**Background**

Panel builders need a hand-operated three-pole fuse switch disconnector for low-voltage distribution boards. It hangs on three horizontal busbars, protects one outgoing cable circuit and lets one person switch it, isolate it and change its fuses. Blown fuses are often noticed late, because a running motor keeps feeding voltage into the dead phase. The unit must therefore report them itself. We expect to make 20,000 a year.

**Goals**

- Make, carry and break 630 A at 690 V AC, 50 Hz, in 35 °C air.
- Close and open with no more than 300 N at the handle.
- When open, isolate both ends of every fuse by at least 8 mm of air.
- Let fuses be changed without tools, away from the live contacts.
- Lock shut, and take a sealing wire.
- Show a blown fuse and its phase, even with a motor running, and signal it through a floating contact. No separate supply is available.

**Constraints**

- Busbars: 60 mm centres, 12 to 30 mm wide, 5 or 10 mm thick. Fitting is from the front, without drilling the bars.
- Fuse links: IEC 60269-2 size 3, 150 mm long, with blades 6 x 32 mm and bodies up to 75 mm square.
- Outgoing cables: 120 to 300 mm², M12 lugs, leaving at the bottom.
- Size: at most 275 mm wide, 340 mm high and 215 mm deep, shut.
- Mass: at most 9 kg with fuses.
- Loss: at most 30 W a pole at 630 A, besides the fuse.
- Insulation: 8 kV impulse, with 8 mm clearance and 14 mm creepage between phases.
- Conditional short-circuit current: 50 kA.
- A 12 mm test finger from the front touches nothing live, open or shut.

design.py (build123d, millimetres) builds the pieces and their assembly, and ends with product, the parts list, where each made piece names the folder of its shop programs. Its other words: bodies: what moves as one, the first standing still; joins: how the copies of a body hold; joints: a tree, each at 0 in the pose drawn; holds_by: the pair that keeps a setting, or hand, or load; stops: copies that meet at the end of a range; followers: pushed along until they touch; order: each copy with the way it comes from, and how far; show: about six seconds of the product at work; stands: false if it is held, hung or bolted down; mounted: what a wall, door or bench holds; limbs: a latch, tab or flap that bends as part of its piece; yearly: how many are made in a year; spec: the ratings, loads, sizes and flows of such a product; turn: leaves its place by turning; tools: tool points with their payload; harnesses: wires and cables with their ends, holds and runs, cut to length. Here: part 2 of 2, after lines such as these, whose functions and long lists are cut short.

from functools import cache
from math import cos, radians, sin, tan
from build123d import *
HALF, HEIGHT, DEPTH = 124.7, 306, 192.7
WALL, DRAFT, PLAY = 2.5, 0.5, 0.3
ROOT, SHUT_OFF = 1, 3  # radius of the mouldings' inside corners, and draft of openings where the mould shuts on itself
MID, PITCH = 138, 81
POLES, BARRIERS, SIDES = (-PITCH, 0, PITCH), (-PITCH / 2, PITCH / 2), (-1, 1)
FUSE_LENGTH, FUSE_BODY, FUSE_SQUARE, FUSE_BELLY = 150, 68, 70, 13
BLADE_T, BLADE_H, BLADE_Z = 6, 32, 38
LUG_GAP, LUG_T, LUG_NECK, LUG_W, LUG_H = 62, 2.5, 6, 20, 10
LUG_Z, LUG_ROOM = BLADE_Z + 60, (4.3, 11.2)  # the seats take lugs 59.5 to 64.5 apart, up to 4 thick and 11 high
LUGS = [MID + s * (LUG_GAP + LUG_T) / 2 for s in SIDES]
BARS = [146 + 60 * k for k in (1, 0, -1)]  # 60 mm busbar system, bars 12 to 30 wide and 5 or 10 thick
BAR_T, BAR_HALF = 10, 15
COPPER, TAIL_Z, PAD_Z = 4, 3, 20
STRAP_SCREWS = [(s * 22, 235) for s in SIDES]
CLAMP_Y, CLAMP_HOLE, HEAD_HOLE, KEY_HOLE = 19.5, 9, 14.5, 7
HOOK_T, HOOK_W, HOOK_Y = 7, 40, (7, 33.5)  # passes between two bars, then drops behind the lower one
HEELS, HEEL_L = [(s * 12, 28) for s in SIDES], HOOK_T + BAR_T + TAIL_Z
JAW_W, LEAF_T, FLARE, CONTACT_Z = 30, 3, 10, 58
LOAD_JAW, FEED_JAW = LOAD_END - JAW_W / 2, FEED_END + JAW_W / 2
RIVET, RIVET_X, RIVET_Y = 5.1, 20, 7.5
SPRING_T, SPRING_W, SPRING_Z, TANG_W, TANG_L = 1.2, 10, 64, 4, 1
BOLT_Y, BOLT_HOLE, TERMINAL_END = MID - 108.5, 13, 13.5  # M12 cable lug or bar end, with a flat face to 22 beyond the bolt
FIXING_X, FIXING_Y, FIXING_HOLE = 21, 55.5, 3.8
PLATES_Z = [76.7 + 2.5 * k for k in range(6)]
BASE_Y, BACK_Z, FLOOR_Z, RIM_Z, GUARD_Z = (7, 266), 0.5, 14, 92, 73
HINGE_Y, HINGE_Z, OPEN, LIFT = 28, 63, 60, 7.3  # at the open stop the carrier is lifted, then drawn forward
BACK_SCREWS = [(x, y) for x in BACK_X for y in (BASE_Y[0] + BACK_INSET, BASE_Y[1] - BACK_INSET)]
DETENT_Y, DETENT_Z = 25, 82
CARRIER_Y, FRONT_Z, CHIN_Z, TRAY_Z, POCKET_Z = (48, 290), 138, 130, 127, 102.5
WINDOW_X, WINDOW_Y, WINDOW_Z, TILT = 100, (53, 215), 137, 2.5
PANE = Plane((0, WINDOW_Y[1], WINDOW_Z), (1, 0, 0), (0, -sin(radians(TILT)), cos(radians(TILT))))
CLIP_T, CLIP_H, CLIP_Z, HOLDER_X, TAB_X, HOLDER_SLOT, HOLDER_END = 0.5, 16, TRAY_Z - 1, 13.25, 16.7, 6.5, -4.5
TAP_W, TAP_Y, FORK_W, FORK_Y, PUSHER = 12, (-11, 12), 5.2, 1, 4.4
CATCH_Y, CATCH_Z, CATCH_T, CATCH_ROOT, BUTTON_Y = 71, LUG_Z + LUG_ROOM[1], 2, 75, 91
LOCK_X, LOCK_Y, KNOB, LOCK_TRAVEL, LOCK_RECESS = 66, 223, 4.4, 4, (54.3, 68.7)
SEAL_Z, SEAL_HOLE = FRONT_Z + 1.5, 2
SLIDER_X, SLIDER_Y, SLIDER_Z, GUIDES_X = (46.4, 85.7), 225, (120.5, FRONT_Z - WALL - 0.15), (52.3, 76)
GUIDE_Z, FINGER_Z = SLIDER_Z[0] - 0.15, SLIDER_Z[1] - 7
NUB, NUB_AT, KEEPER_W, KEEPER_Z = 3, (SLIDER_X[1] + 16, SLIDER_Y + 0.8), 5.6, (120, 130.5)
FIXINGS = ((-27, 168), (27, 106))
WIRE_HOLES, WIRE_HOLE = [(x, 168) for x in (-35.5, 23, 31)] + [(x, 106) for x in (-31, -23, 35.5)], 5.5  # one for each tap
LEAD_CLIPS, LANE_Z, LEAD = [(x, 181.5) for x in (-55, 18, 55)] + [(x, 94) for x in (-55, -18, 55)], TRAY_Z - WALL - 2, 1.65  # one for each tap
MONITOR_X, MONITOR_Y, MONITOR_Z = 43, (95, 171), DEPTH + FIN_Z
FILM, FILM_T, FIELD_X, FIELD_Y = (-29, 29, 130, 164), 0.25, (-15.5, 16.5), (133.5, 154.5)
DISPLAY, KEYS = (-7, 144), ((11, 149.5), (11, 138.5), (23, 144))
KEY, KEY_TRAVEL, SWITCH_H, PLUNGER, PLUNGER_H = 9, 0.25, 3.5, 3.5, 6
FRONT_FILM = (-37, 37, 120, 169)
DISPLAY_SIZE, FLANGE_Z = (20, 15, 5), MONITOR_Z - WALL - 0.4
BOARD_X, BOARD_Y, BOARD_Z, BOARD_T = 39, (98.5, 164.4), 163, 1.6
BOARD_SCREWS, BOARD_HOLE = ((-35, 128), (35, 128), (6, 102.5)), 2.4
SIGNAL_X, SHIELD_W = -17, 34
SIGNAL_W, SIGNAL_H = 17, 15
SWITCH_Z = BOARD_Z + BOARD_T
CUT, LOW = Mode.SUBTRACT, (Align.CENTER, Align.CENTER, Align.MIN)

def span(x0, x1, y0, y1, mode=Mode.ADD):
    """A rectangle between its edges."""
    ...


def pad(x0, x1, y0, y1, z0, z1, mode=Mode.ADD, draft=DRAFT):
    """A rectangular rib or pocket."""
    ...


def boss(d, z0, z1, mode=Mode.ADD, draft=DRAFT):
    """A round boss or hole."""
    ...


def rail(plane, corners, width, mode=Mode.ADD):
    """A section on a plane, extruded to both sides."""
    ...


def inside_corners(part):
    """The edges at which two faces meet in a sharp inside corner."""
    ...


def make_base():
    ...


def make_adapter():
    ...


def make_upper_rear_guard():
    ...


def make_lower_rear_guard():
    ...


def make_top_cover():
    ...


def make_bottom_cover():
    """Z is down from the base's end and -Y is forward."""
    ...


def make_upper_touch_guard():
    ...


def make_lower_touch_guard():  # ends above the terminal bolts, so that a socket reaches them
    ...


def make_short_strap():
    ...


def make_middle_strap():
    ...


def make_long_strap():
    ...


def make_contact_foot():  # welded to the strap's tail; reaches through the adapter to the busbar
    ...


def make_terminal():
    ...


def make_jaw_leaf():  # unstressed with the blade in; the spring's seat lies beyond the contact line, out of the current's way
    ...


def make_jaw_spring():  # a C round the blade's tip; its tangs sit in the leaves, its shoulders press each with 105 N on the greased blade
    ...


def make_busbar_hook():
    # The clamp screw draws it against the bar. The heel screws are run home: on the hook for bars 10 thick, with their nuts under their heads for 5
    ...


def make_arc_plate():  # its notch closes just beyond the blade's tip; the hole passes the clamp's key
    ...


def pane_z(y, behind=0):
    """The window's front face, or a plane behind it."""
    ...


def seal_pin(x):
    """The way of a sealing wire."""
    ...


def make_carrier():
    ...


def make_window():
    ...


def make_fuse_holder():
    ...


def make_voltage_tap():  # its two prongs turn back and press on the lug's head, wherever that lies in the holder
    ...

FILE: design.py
def make_release_catch():
    # The teeth stand above the lower lug, with a step for thin lugs and one for thick; pushing the button lifts them off it
    lug, face, tip = LUGS[0] - LUG_T / 2 + LUG_ROOM[0], CATCH_Z + CATCH_T, LUG_Z + LUG_H - 2
    inner, prong, thin = TAP_W / 2 + 0.4, 3, LUGS[0] + LUG_T / 2 + PLAY
    with BuildPart() as catch:
        with BuildSketch(Plane.XY.offset(CATCH_Z)):
            span(-3.6, 3.6, CATCH_Y - 3.4, BUTTON_Y)
            span(-inner - prong, inner + prong, BUTTON_Y - 1, lug + 5)
            span(-inner, inner, 100, lug + 5, CUT)
            with Locations((0, CATCH_Y)):
                Circle(1.6, mode=CUT)
        extrude(amount=CATCH_T)
        pad(-7, 7, BUTTON_Y, BUTTON_Y + WALL, CATCH_Z, 90)
        with Locations([(s * (inner + prong / 2), 0) for s in SIDES]):
            rail(Plane.YZ, [(thin, face), (thin, tip + 1), (lug, tip + 1), (lug, tip), (lug + 0.6, tip), (lug + 5, CATCH_Z), (lug + 5, face)], prong)
    return catch.part


def make_lock_slider():
    # Its bolt enters the base's keeper, and the bolt's ramp throws it back if the carrier is shut on it. The frame closes the knob's slot
    (x0, x1), (rear, front), bolt = SLIDER_X, SLIDER_Z, KEEPER_Z[1] - 0.5
    with BuildPart() as slider:
        with Locations((0, SLIDER_Y)):
            pad(x0, x1, -5.8, 5.8, front, rear)
            pad(x0 + WALL, x1 - WALL, -3.3, 3.3, rear, front - WALL, CUT)
            for x in GUIDES_X:
                pad(x - 3.15, x + LOCK_TRAVEL + 3.1, -3.15, 3.15, front - WALL, front, CUT, 0)
            rail(Plane.XZ, [(x0 + 1, bolt), (x0 - LOCK_TRAVEL, bolt), (x0 - LOCK_TRAVEL, bolt - 1), (x0 + 0.3, rear), (x0 + 1, rear)], 4)
            pad(x1 - 1, NUB_AT[0], -0.75, 0.75, front, FINGER_Z)
        with Locations(NUB_AT):
            boss(NUB, front, FINGER_Z)
        with Locations((LOCK_X, LOCK_Y)):
            pad(-KNOB / 2, KNOB / 2, -KNOB / 2, KNOB / 2, front, SEAL_Z + KNOB / 2)
        add(seal_pin(LOCK_X), mode=CUT)
    return slider.part


@cache
def monitor_body(w):
    """The monitor's outside, set in by w."""
    (y0, y1), front = MONITOR_Y, MONITOR_Z - w
    with BuildPart() as body:
        with BuildSketch(Plane.YZ):
            with BuildLine():
                Polyline((y1 - w, front), (y0 + w, front), (y0 + w - 1, TRAY_Z), (y1 + 6.5 - w, TRAY_Z))
                RadiusArc((y1 + 6.5 - w, TRAY_Z), (y1 - w, front), -220)
            make_face()
        extrude(amount=MONITOR_X + 1, both=True)
        pad(w - MONITOR_X - 0.5, MONITOR_X + 0.5 - w, 0, HEIGHT, TRAY_Z, MONITOR_Z + 1, Mode.INTERSECT)
        fillet(body.edges().filter_by(Axis.Y).group_by(Axis.Z)[-1], 5 - w)
    return body.part


@cache
def make_monitor_housing():
    inner = MONITOR_Z - WALL
    with BuildPart() as housing:
        add(monitor_body(0))
        add(monitor_body(WALL), mode=CUT)
        fillet(inside_corners(housing.part), ROOT)
        with BuildSketch(Plane.XY.offset(inner)) as shield:
            span(SIGNAL_X - SHIELD_W / 2, SIGNAL_X + SHIELD_W / 2, MONITOR_Y[0] - 8, MONITOR_Y[0] + 1)
            fillet(shield.vertices().group_by(Axis.Y)[0], 2)
        extrude(amount=WALL)
        with Locations(FIXINGS):
            boss(6.4, inner + 1, TRAY_Z)
            boss(2.6, TRAY_Z, 148, CUT)
        with Locations(BOARD_SCREWS):
            boss(4.8, inner, SWITCH_Z)
            boss(1.8, SWITCH_Z, inner + 0.5, CUT, 0)
        split(bisect_by=PANE)
        pad(SIGNAL_X - SIGNAL_W / 2 - PLAY, SIGNAL_X + SIGNAL_W / 2 + PLAY, 90, MONITOR_Y[0] + 3, BOARD_Z - SIGNAL_H - PLAY, BOARD_Z + PLAY, CUT, 0)
        with BuildSketch(Plane.XY.offset(inner)):
            with Locations(KEYS):
                Rectangle(KEY + 2 * PLAY, KEY + 2 * PLAY)
            with Locations(DISPLAY):
                Rectangle(13.5, 10)
        extrude(amount=WALL, mode=CUT)
    return housing.part


def make_panel_film():
    with BuildPart() as film:
        with BuildSketch():
            span(*FILM)
            span(*FIELD_X, *FIELD_Y, CUT)
            span(0, FILM[1], KEYS[2][1] - KEY / 2 - 0.5, KEYS[2][1] + KEY / 2 + 0.5, CUT)
        extrude(amount=FILM_T)
    return film.part


def make_front_film():  # unbroken over keys and display, whose circuit is tied to the mains; the keys are pressed through it
    with BuildPart() as film:
        pad(*FRONT_FILM, 0, FILM_T, draft=0)
    return film.part


def make_display_film():  # the second layer between the display and a finger
    with BuildPart() as film:
        Box(*DISPLAY_SIZE[:2], FILM_T, align=LOW)
    return film.part


def make_enter_key():  # lies loose on its switch's plunger, kept in by its flange
    foot = SWITCH_Z + SWITCH_H + 0.7
    with BuildPart() as key:
        pad(-KEY / 2 - 0.8, KEY / 2 + 0.8, -KEY / 2 - 0.8, KEY / 2 + 0.8, foot, FLANGE_Z, draft=0)
        pad(-KEY / 2, KEY / 2, -KEY / 2, KEY / 2, FLANGE_Z, MONITOR_Z - 0.1)
        boss(PLUNGER + 0.3, foot, SWITCH_Z + PLUNGER_H, CUT, 0)
    return key.part


def make_arrow_key():
    with BuildPart() as key:
        add(make_enter_key())
        with BuildSketch(Plane.XY.offset(MONITOR_Z - 0.1)):
            Polygon((-3, -2.2), (3, -2.2), (0, 2.8), align=None)
        extrude(amount=-0.5, mode=CUT)
    return key.part


BOARD_OUTLINE = [(-BOARD_X, BOARD_Y[0]), (FIXINGS[1][0] - 5, BOARD_Y[0]), (FIXINGS[1][0] - 5, FIXINGS[1][1] + 5), (BOARD_X, FIXINGS[1][1] + 5), (BOARD_X, BOARD_Y[1]), (-BOARD_X, BOARD_Y[1])]


def make_monitor_board():
    with BuildPart() as board:
        with BuildSketch() as outline:
            Polygon(*BOARD_OUTLINE, align=None)
            fillet(outline.vertices(), 1)
            with Locations(BOARD_SCREWS):
                Circle(BOARD_HOLE / 2, mode=CUT)
        extrude(amount=BOARD_T)
    return board.part


# Bought parts
def make_fuse_link():
    with BuildPart() as fuse:
        with BuildSketch(Plane.XZ):
            with Locations((0, FUSE_SQUARE / 2 - FUSE_BELLY)):
                RectangleRounded(FUSE_SQUARE, FUSE_SQUARE, 6)
        extrude(amount=FUSE_BODY / 2, both=True)
        edge = BLADE_T / 2
        rail(Plane.XZ, [(-1, 0), (1, 0), (edge, 4), (edge, BLADE_H), (-edge, BLADE_H), (-edge, 4)], FUSE_LENGTH)
        with Locations([(0, y - MID) for y in LUGS]):
            head = LUG_Z - BLADE_Z
            pad(-LUG_NECK / 2, LUG_NECK / 2, -LUG_T / 2, LUG_T / 2, head - 5, head, draft=0)
            pad(-LUG_W / 2, LUG_W / 2, -LUG_T / 2, LUG_T / 2, head, head + LUG_H, draft=0)
    return fuse.part


def fastener(head, height, d, length, flats=False):
    with BuildPart() as screw:
        with BuildSketch():
            RegularPolygon(head / 2, 6, major_radius=False) if flats else Circle(head / 2)
        extrude(amount=height)
        if not flats:
            fillet(screw.edges().sort_by(Axis.Z)[-1], min(height - 0.7, head / 4))
        boss(d, 0, -length, draft=0)
    return screw.part


def ring(outside, bore, height, flats=False):
    with BuildPart() as part:
        with BuildSketch():
            RegularPolygon(outside / 2, 6, major_radius=False) if flats else Circle(outside / 2)
            Circle(bore / 2, mode=CUT)
        extrude(amount=height)
    return part.part


def make_rivet():
    grip = LEAF_T + COPPER
    with BuildPart() as rivet:
        with BuildSketch(Plane.XZ):
            with BuildLine():
                RadiusArc((0, 3), (4.35, 0), 4.65)
                Polyline((4.35, 0), (2.5, 0), (2.5, -grip), (4.35, -grip))
                RadiusArc((4.35, -grip), (0, -grip - 3), 4.65)
                Line((0, -grip - 3), (0, 3))
            make_face()
        revolve(axis=Axis.Z)
    return rivet.part


def make_signal_header():
    with BuildPart() as header:
        pad(-SIGNAL_W / 2, SIGNAL_W / 2, 0, 12, -8.6, 0, draft=0)
        pad(-7.6, 7.6, 0, 8, -7.6, -1, CUT, 0)
    return header.part


def make_signal_plug():
    with BuildPart() as plug:
        pad(-7.6, 7.6, -10, 0, -SIGNAL_H, 0, draft=0)
        pad(-7.62, 7.62, 0, 8, -7.62, -0.98, draft=0)
        with Locations(Plane.XZ.offset(10)), Locations((0, -5)), GridLocations(5.08, 0, 3, 1):
            Hole(1.5, 6)
    return plug.part


def at(x, y, z):
    """From the pieces' frame to the product's."""
    return [x, -z, y]


def copies(name, count, first=1):
    return [f"{name}-{k}" for k in range(first, first + count)]


if __name__ == "__main__":
    wall = Location(Plane.XZ)
    on = lambda x=0, y=0, z=0, turn=0: wall * Pos(x, y, z) * Rot(Z=turn)
    behind = lambda x, y, z: on(x, y, z) * Rot(X=180)
    jaws = [(x, y, turn) for y, turn in ((FEED_JAW, 0), (LOAD_JAW, 180)) for x in POLES]
    clamps = [(x, bar + CLAMP_Y) for x, bar in zip(POLES, BARS)]
    heels = [(x + u, bar + v) for x, bar in zip(POLES, BARS) for u, v in HEELS]
    clips = [(x, y) for y in LUGS[::-1] for x in POLES]
    leaf, spring, rivet, hook, terminal, plate = make_jaw_leaf(), make_jaw_spring(), make_rivet(), make_busbar_hook(), make_terminal(), make_arc_plate()
    holder, tap, catch, fuse, arrow = make_fuse_holder(), make_voltage_tap(), make_release_catch(), make_fuse_link(), make_arrow_key()
    clamp_screw, clamp_washer, heel_screw, foot = fastener(14, 4.4, 8, 30), ring(18, 8.4, 2), fastener(10.5, 3.3, 6, HEEL_L), make_contact_foot()
    heel_nut, strap_screw, lock_washer = ring(10, 6, 5.2, True), fastener(8, 3.1, 4, 8), ring(9, 3.2, 0.8)
    bolt, washer, disc, nut = fastener(18, 7.5, 12, 40, True), ring(24, 13, 2.5), ring(29, 13, 3), ring(18, 12, 10.8, True)
    back_screw, terminal_screw = fastener(8, 3.5, 4.2, 16), fastener(6.6, 2.9, 3.5, 13)
    catch_screw, monitor_screw, board_screw = fastener(5.5, 2.4, 2.9, 9.5), fastener(5.5, 2.4, 2.9, 19), fastener(4.2, 1.8, 2.2, 6.5)
    switch, plunger = Box(6, 6, SWITCH_H, align=LOW), Cylinder(PLUNGER / 2, PLUNGER_H - SWITCH_H, align=LOW)
    face = PAD_Z + COPPER
    assembly = Compound(children=[
        on() * make_base(),  # Base-1
        on() * make_adapter(),  # Busbar adapter-1
        on(y=BASE_Y[1]) * make_upper_rear_guard(),  # Upper rear guard-1
        on(y=BASE_Y[0], turn=180) * make_lower_rear_guard(),  # Lower rear guard-1
        *[behind(x, y, BACK_Z - WALL) * back_screw for x, y in BACK_SCREWS],  # Back screw
        Pos(Z=BASE_Y[1]) * make_top_cover(),  # Top cover-1
        Pos(Z=BASE_Y[0]) * Rot(Y=180) * make_bottom_cover(),  # Bottom cover-1
        on(y=MID) * make_upper_touch_guard(),  # Upper touch guard-1
        on(y=MID, turn=180) * make_lower_touch_guard(),  # Lower touch guard-1
        *[on(x, 0, z) * plate for x in POLES for z in PLATES_Z],  # Arc plate
        on(POLES[0]) * make_short_strap(),  # Short strap-1
        on(POLES[1]) * make_middle_strap(),  # Middle strap-1
        on(POLES[2]) * make_long_strap(),  # Long strap-1
        *[on(x, bar) * foot for x, bar in zip(POLES, BARS)],  # Contact foot
        *[on(x, bar) * hook for x, bar in zip(POLES, BARS)],  # Busbar hook
        *[behind(x, y, -BAR_T - HOOK_T) * heel_screw for x, y in heels],  # Heel screw
        *[on(x, y, -BAR_T) * heel_nut for x, y in heels],  # Heel nut
        *[on(x + u, y, face + WALL) * strap_screw for x in POLES for u, y in STRAP_SCREWS],  # Strap screw
        *[on(x, y, TAIL_Z + COPPER) * clamp_washer for x, y in clamps],  # Clamp washer
        *[on(x, y, TAIL_Z + COPPER + 2) * clamp_screw for x, y in clamps],  # Clamp screw
        *[on(x) * terminal for x in POLES],  # Terminal
        *[on(x + s * FIXING_X, FIXING_Y, face) * terminal_screw for x in POLES for s in SIDES],  # Terminal screw
        *[behind(x, BOLT_Y, PAD_Z) * bolt for x in POLES],  # Terminal bolt
        *[on(x, BOLT_Y, face) * washer for x in POLES],  # Terminal washer
        *[on(x, BOLT_Y, face + 2.5) * disc for x in POLES],  # Conical washer
        *[on(x, BOLT_Y, face + 5.5) * nut for x in POLES],  # Terminal nut
        *[on(x, y, 0, turn) * leaf for x, y, _ in jaws for turn in (0, 180)],  # Jaw leaf
        *[on(x + s * RIVET_X, y + k * RIVET_Y, face + LEAF_T) * rivet for x, y, _ in jaws for s in SIDES for k in SIDES],  # Rivet
        *[on(x, y, SPRING_Z, turn) * spring for x, y, turn in jaws],  # Jaw spring
        on() * make_carrier(),  # Carrier-1
        on() * make_window(),  # Window-1
        *[on(x, y) * holder for x, y in clips],  # Fuse holder
        *[on(x, y) * tap for x, y in clips],  # Voltage tap
        *[on(x) * catch for x in POLES],  # Release catch
        *[behind(x, CATCH_Y, CATCH_Z) * catch_screw for x in POLES],  # Catch screw
        on() * make_lock_slider(),  # Lock slider-1
        *[behind(x, SLIDER_Y, GUIDE_Z) * lock_washer for x in GUIDES_X],  # Slider washer
        *[behind(x, SLIDER_Y, GUIDE_Z - 0.8) * catch_screw for x in GUIDES_X],  # Slider screw
        *[on(x, MID, BLADE_Z) * fuse for x in POLES],  # Fuse link
        on() * make_monitor_housing(),  # Monitor housing-1
        *[behind(x, y, TRAY_Z - WALL) * monitor_screw for x, y in FIXINGS],  # Monitor screw
        on(z=MONITOR_Z) * make_front_film(),  # Front film-1
        on(z=MONITOR_Z + FILM_T) * make_panel_film(),  # Panel film-1
        on(*DISPLAY, MONITOR_Z - WALL - FILM_T) * make_display_film(),  # Display film-1
        on(z=BOARD_Z) * make_monitor_board(),  # Monitor board-1
        *[behind(x, y, BOARD_Z) * board_screw for x, y in BOARD_SCREWS],  # Board screw
        on(*DISPLAY, SWITCH_Z) * Box(*DISPLAY_SIZE, align=LOW),  # Display-1
        on(SIGNAL_X, BOARD_Y[0], BOARD_Z) * make_signal_header(),  # Signal header-1
        on(SIGNAL_X, BOARD_Y[0], BOARD_Z) * make_signal_plug(),  # Signal plug-1
        *[on(x, y, SWITCH_Z) * switch for x, y in KEYS],  # Key switch
        *[on(x, y, SWITCH_Z + SWITCH_H) * plunger for x, y in KEYS],  # Key plunger
        *[on(x, y, 0, turn) * arrow for (x, y), turn in zip(KEYS, (0, 180))],  # Arrow key
        on(*KEYS[2]) * make_enter_key(),  # Enter key-1
    ])


def made(name, material, finish, **more):
    return {name: {"folder": name.lower().replace(" ", "_"), "material": material, "finish": finish, **more}}


def put(*names, way=(0, 0, 1), travel=100):
    return {"put": list(names), "from": at(*way), "travel": travel}


def jaw_steps(k):
    return [put(*copies("Jaw leaf", 2, 2 * k + 1), travel=20), put(*copies("Rivet", 4, 4 * k + 1), travel=60)]


def tap_lead(k, to_clip, to_hole, to_tab):
    # Soldered to its tap on the bench; clipped behind the carrier's band, glued at its hole, and plugged on a tab of the board, with its slack in the monitor
    row, pole = divmod(k, 3)
    x, lug, (clip, lane), hole, side = POLES[pole], LUGS[1 - row], LEAD_CLIPS[k], WIRE_HOLES[k], -SIDES[row]
    way, net = 1 if x < hole[0] else -1, f"{'LT'[row]}{pole + 1}"
    ends = {"tap": {"on": f"Voltage tap-{k + 1}", "by": "solder", "at": at(x + way * 4.5, lug - 4, CLIP_Z), "out": at(0, side * 0.3, -1), "after": f"Voltage tap-{k + 1}"},
            "tab": {"board": "Monitor board-1", "ref": f"J{k + 1}", "by": "spade 2.8", "out": at(*REAR)}}
    holds = {"clip": {"by": "Carrier-1", "at": at(clip, lane, LANE_Z), "along": [way, 0, 0]},
             "hole": {"by": "glue", "on": "Window-1", "at": at(hole[0], hole[1] - (WIRE_HOLE - LEAD) / 2 + 0.1, pane_z(hole[1], WALL)), "along": at(0, 0, 1)}}
    run = ["tap", to_clip, at(x + way * 8, lug + side * 8, TRAY_Z - 8), at(x + way * 12, lane, TRAY_Z - 6), "clip", to_hole,
           at(hole[0], (hole[1] + lane) / 2, TRAY_Z - 9), at(*hole, TRAY_Z - 5), "hole", to_tab, at(0.7 * hole[0], MID, WINDOW_Z + 4), "tab"]
    wire = [net, "tab.1", "tap.1", f"AWG22 silicone 1000 V {('brown', 'black', 'grey')[pole]}", 0.001]
    return {"name": f"Lead {net}", "after": "Window-1", "ends": ends, "holds": holds, "runs": [run], "wires": [wire]}


GF, BLUE, REAR, UP, DOWN = "PA6-GF30 V0", "#8196a8 plastic", (0, 0, -1), (0, 1, 0), (0, -1, 0)
STRAPS, FEET, KEY_CAPS = ["Short strap-1", "Middle strap-1", "Long strap-1"], copies("Contact foot", 3), ["Arrow key-1", "Arrow key-2", "Enter key-1"]
KEY_NAMES, HINGE = ["up key", "down key", "enter key"], {"at": at(0, HINGE_Y, HINGE_Z), "axis": [1, 0, 0]}
SWITCH = "tactile switch 6 x 6 x 6, 12 V 50 mA"
product = {
    "name": "NH3 fuse switch disconnector with fuse monitor",
    "yearly": 20000,
    "pieces": {
        **made("Base", GF, "#3c3c3e plastic"), **made("Busbar adapter", GF, "#4a4a4c plastic"),
        **made("Upper rear guard", GF, BLUE), **made("Lower rear guard", GF, BLUE),
        **made("Top cover", GF, BLUE), **made("Bottom cover", GF, BLUE),
        **made("Upper touch guard", GF, "#77797b plastic"), **made("Lower touch guard", GF, "#77797b plastic"),
        **made("Arc plate", "steel DC01", "zinc steel"), **made("Busbar hook", "mild steel S235", "zinc steel"),
        **made("Short strap", "copper ETP", "silver"), **made("Middle strap", "copper ETP", "silver"), **made("Long strap", "copper ETP", "silver"),
        **made("Contact foot", "copper ETP", "silver"), **made("Terminal", "copper ETP", "silver"), **made("Jaw leaf", "copper ETP", "silver"),
        **made("Jaw spring", "stainless spring steel 301", "stainless steel"),
        **made("Carrier", GF, BLUE), **made("Window", "PC V0", "clear #463e36"),
        **made("Fuse holder", "stainless spring steel 301", "stainless steel"), **made("Voltage tap", "phosphor bronze", "tin", flexible=True),
        **made("Release catch", GF, "#77797b plastic"), **made("Lock slider", GF, "#39434d plastic"),
        **made("Monitor housing", GF, BLUE), **made("Panel film", "polyester film", "#3f4042 plastic"), **made("Display film", "polyester film", "clear"),
        **made("Arrow key", "PC-ABS V0", "#a9b4c0 plastic"), **made("Enter key", "PC-ABS V0", "#2f9a35 plastic"),
        **made("Front film", "polyester film", "clear", flexible=True), **made("Monitor board", "FR4", "green"),
        "Fuse link": {"bought": "NH3 fuse link gG 630 A 690 V 48 W", "material": "ceramic steatite", "finish": "white ceramic", "grams": 900},
        "Display": {"bought": "LCD module 20 x 15, I2C, 2.5 V 1 mW", "material": "glass", "finish": "#62666a plastic", "grams": 3},
        "Signal header": {"bought": "board header 5.08, 3 poles, angled, 250 V 12 A", "material": "PA6 V0", "finish": "#77797b plastic", "grams": 2},
        "Signal plug": {"bought": "terminal plug 5.08, 3 poles, 250 V 12 A", "material": "PA6 V0", "finish": "#77797b plastic", "grams": 5},
        "Key switch": {"bought": SWITCH, "finish": "black plastic", "grams": 0.2},
        "Key plunger": {"bought": SWITCH, "finish": "black plastic", "grams": 0.1},
        "Rivet": {"bought": "RIVET 5x7", "material": "copper", "finish": "copper"},
        "Clamp screw": {"bought": "ISO7380 M8x30"}, "Heel screw": {"bought": f"ISO7380 M6x{HEEL_L}"}, "Heel nut": {"bought": "ISO4032 M6"}, "Strap screw": {"bought": "ISO7045 M4x8"},
        "Slider screw": {"bought": "TAPPING 2.9x9.5"}, "Slider washer": {"bought": "wide washer ISO 7093, 3", "material": "steel", "finish": "zinc steel", "grams": 0.4},
        "Clamp washer": {"bought": "conical spring washer DIN 6796, 8", "material": "spring steel", "finish": "zinc steel", "grams": 3},
        "Terminal bolt": {"bought": "ISO4017 M12x40"}, "Terminal washer": {"bought": "ISO7089 M12"}, "Terminal nut": {"bought": "ISO4032 M12"},
        "Conical washer": {"bought": "conical spring washer DIN 6796, 12", "material": "spring steel", "finish": "zinc steel", "grams": 12},
        "Back screw": {"bought": "TAPPING 4.2x16"}, "Terminal screw": {"bought": "TAPPING 3.5x13"},
        "Catch screw": {"bought": "TAPPING 2.9x9.5"}, "Monitor screw": {"bought": "TAPPING 2.9x19"}, "Board screw": {"bought": "TAPPING 2.2x6.5"},
    },
    "bodies": {
        "base": ["Base-1"],
        "carrier": ["Carrier-1", "Window-1", *copies("Fuse holder", 6), *copies("Voltage tap", 6), *copies("Release catch", 3), *copies("Catch screw", 3),
                    *copies("Fuse link", 3), "Monitor housing-1", *copies("Monitor screw", 2), "Panel film-1", "Monitor board-1", *copies("Board screw", 3),
                    "Front film-1", "Display film-1", "Display-1", "Signal header-1", "Signal plug-1", *copies("Key switch", 3), *copies("Slider washer", 2), *copies("Slider screw", 2)],
        "lock": ["Lock slider-1"],
        **{name: [cap, plunger] for name, cap, plunger in zip(KEY_NAMES, KEY_CAPS, copies("Key plunger", 3))},
    },
    "joins": [
        *[[piece, "Base-1", "snap"] for piece in ("Top cover-1", "Bottom cover-1", "Upper touch guard-1", "Lower touch guard-1")],
        *[[foot, strap, "weld"] for foot, strap in zip(FEET, STRAPS)],  # laser seams, 2.5 deep, along the three flush edges; the clamp presses the lap
        *[[f"Jaw spring-{k // 2 + 1}", f"Jaw leaf-{k + 1}", "snap"] for k in range(12)],  # spread to go on; its own preload keeps it seated
        ["Window-1", "Carrier-1", "snap"],
        *[[film, "Monitor housing-1", "glue"] for film in ("Front film-1", "Display film-1")], ["Panel film-1", "Front film-1", "glue"],
        ["Signal plug-1", "Signal header-1", "press"],  # a pluggable pair, held by its contacts and latch noses
        *[[part, "Monitor board-1", "solder"] for part in ("Display-1", "Signal header-1", *copies("Key switch", 3))],
    ],
    "joints": [
        {"name": "open", "type": "hinge", "on": "base", "moves": "carrier", **HINGE, "range": [0, OPEN],
         "holds_by": ["detent 1", "Base-1"]},  # the jaws' grip holds it shut, the detents only without fuses; it lifts off at the open stop
        {"name": "lock", "type": "slide", "on": "carrier", "moves": "lock", "at": at(LOCK_X, SLIDER_Y, FRONT_Z - 7), "axis": [-1, 0, 0], "range": [0, LOCK_TRAVEL],
         "holds_by": ["lock finger", "Carrier-1"]},
        *[{"name": name, "type": "slide", "on": "carrier", "moves": name, "at": at(*key, MONITOR_Z), "axis": at(*REAR), "range": [0, KEY_TRAVEL]} for name, key in zip(KEY_NAMES, KEYS)],
    ],
    "stops": [
        {"joint": "open", "at": 0, "between": ["Carrier-1", "Base-1"]}, {"joint": "open", "at": OPEN, "between": ["Carrier-1", "Base-1"]},
        *[{"joint": "lock", "at": end, "between": ["Lock slider-1", "Carrier-1"]} for end in (0, LOCK_TRAVEL)],
    ],
    "limbs": [{"name": f"release {k}", "of": f"Release catch-{k}", "box": [[-10, CATCH_ROOT, 85], [10, 120, 115]], "at": at(x, CATCH_ROOT, CATCH_Z + CATCH_T / 2),
               "axis": [1, 0, 0], "range": [0, 5.5]} for k, x in enumerate(POLES, 1)]
    + [{"name": f"detent {k}", "of": "Carrier-1", "box": [[s * 122 - 2, MID + DETENT_Y - 3, DETENT_Z - 3], [s * 122 + 2, MID + DETENT_Y + 3, RIM_Z - 0.5]],
        "at": at(s * 121.8, MID + DETENT_Y, RIM_Z - 0.5), "axis": at(0, s, 0), "range": [0, 4.5]} for k, s in enumerate(SIDES, 1)]
    + [{"name": "lock finger", "of": "Lock slider-1", "box": [[SLIDER_X[1] + 0.2, SLIDER_Y - 2, FINGER_Z - 1], [NUB_AT[0] + NUB, SLIDER_Y + NUB, FRONT_Z]],
        "at": at(SLIDER_X[1] + 0.2, SLIDER_Y, FINGER_Z + 3.5), "axis": at(*REAR), "range": [0, 3.2]}],
    "followers": [{"joint": limb, "between": [limb, on], "toward": -1} for limb, on in (("detent 1", "Base-1"), ("detent 2", "Base-1"), ("lock finger", "Carrier-1"))],
    "order": [
        {"put": ["Base-1"]},
        put(*copies("Terminal bolt", 3)),
        *[step for k in range(3) for step in (
            {"group": f"outgoing {k + 1}", "steps": [{"put": [f"Terminal-{k + 1}"]}, *jaw_steps(k + 3), put(f"Jaw spring-{k + 4}", way=DOWN, travel=30)]},
            put(f"@outgoing {k + 1}"),
            {"group": f"feed {k + 1}", "steps": [{"put": [STRAPS[k]]}, put(FEET[k], way=REAR, travel=20), *jaw_steps(k),
                                                 put(f"Clamp washer-{k + 1}", way=(1, 0, 0), travel=45), put(f"Clamp screw-{k + 1}")]},
            put(f"@feed {k + 1}", way=REAR), put(f"Jaw spring-{k + 1}", way=UP, travel=70))],
        put(*copies("Terminal screw", 6), *copies("Strap screw", 6)),
        put("Busbar adapter-1", way=REAR, travel=40),
        put("Upper rear guard-1", "Lower rear guard-1", way=REAR, travel=40),
        put(*copies("Back screw", 8), way=REAR, travel=40),
        *[step for k in range(3) for step in (
            {"group": f"hook {k + 1}", "steps": [{"put": [f"Busbar hook-{k + 1}"]}, put(*copies("Heel screw", 2, 2 * k + 1), way=REAR, travel=30),
                                                 put(*copies("Heel nut", 2, 2 * k + 1), travel=20)]},
            put(f"@hook {k + 1}", way=REAR, travel=40))],
        put(*copies("Terminal washer", 3)), put(*copies("Conical washer", 3)), put(*copies("Terminal nut", 3)),
        put("Upper touch guard-1", travel=130), put(*copies("Arc plate", 3 * len(PLATES_Z)), way=UP), put("Lower touch guard-1"),
        put("Top cover-1", way=UP, travel=40), {**put("Bottom cover-1"), "turn": {"at": at(0, 0, FLOOR_Z), "axis": [1, 0, 0], "angle": 20}},
        {"group": "cover", "steps": [
            {"put": ["Carrier-1"]},
            put(*copies("Fuse holder", 6), travel=50),
            {"put": copies("Release catch", 3), "path": [at(0, 0, -1), at(0, -16.3, 0), at(0, 0, -60)]}, put(*copies("Catch screw", 3), way=REAR, travel=60),
            *[step for tap in copies("Voltage tap", 6) for step in ({"group": f"{tap} wired", "steps": [{"put": [tap]}]}, put(f"@{tap} wired", travel=50))],
            put("Window-1", travel=30),
            put("Lock slider-1", way=REAR), put(*copies("Slider washer", 2), way=REAR), put(*copies("Slider screw", 2), way=REAR),
            {"group": "monitor", "steps": [
                {"put": ["Monitor board-1"]},
                put("Display-1", *copies("Key switch", 3), *copies("Key plunger", 3), travel=20), put("Signal header-1", way=REAR, travel=20), put(*KEY_CAPS, travel=20),
                {"group": "shell", "steps": [{"put": ["Monitor housing-1"]}, put("Display film-1", way=REAR, travel=50)]},
                put("@shell", travel=50), put(*copies("Board screw", 3), way=REAR, travel=50),
                put("Front film-1", travel=10), put("Panel film-1", travel=10), put("Signal plug-1", way=DOWN, travel=30)]},
            put("@monitor", travel=30), put(*copies("Monitor screw", 2), way=REAR, travel=70),
            {"put": copies("Fuse link", 3), "path": [at(0, 10, 0), at(0, 0, -60)]}]},
        {"put": ["@cover"], "turn": {**HINGE, "angle": OPEN - 1}, "path": [at(0, 2, -0.25), at(0, LIFT - 2, 0), at(0, 0, 100)]},
    ],
    "harnesses": [tap_lead(k, *lengths) for k, lengths in enumerate(((35, 43, 65), (29, 31, 75), (35, 47, 65), (30, 43, 95), (22, 27, 100), (30, 39, 95)))],
    "show": [{"move": {"enter key": KEY_TRAVEL}, "seconds": 0.3}, {"move": {"enter key": 0}, "seconds": 0.2},
             {"move": {"open": OPEN}, "seconds": 2}, {"move": {"open": 0}, "seconds": 1.8},
             {"move": {"lock": LOCK_TRAVEL}, "seconds": 0.6}, {"move": {"lock": 0}, "seconds": 0.5}],
    "stands": False,
    "mounted": FEET,
    "spec": {"size": [2 * HALF, DEPTH, HEIGHT], "volts": 690, "amps": 630, "hz": 50, "ka": 50, "bil_kv": 8, "watts_lost": 234,
             "ip": 40,  # from the front, behind a panel's cover; IP20 by itself
             "grams": 8000,  # with three fuse links
             "mates": [["Fuse link-2", "NH3 fuse"], ["Jaw leaf-3", "NH3 base", at(0, MID, BLADE_Z), at(*UP)], ["Terminal bolt-2", "stud M12"]],
             "swap": {"pull": at(0, 0, 1), "grip": "Carrier-1", "release": "release 2", "live": True, "tools": False}},
}
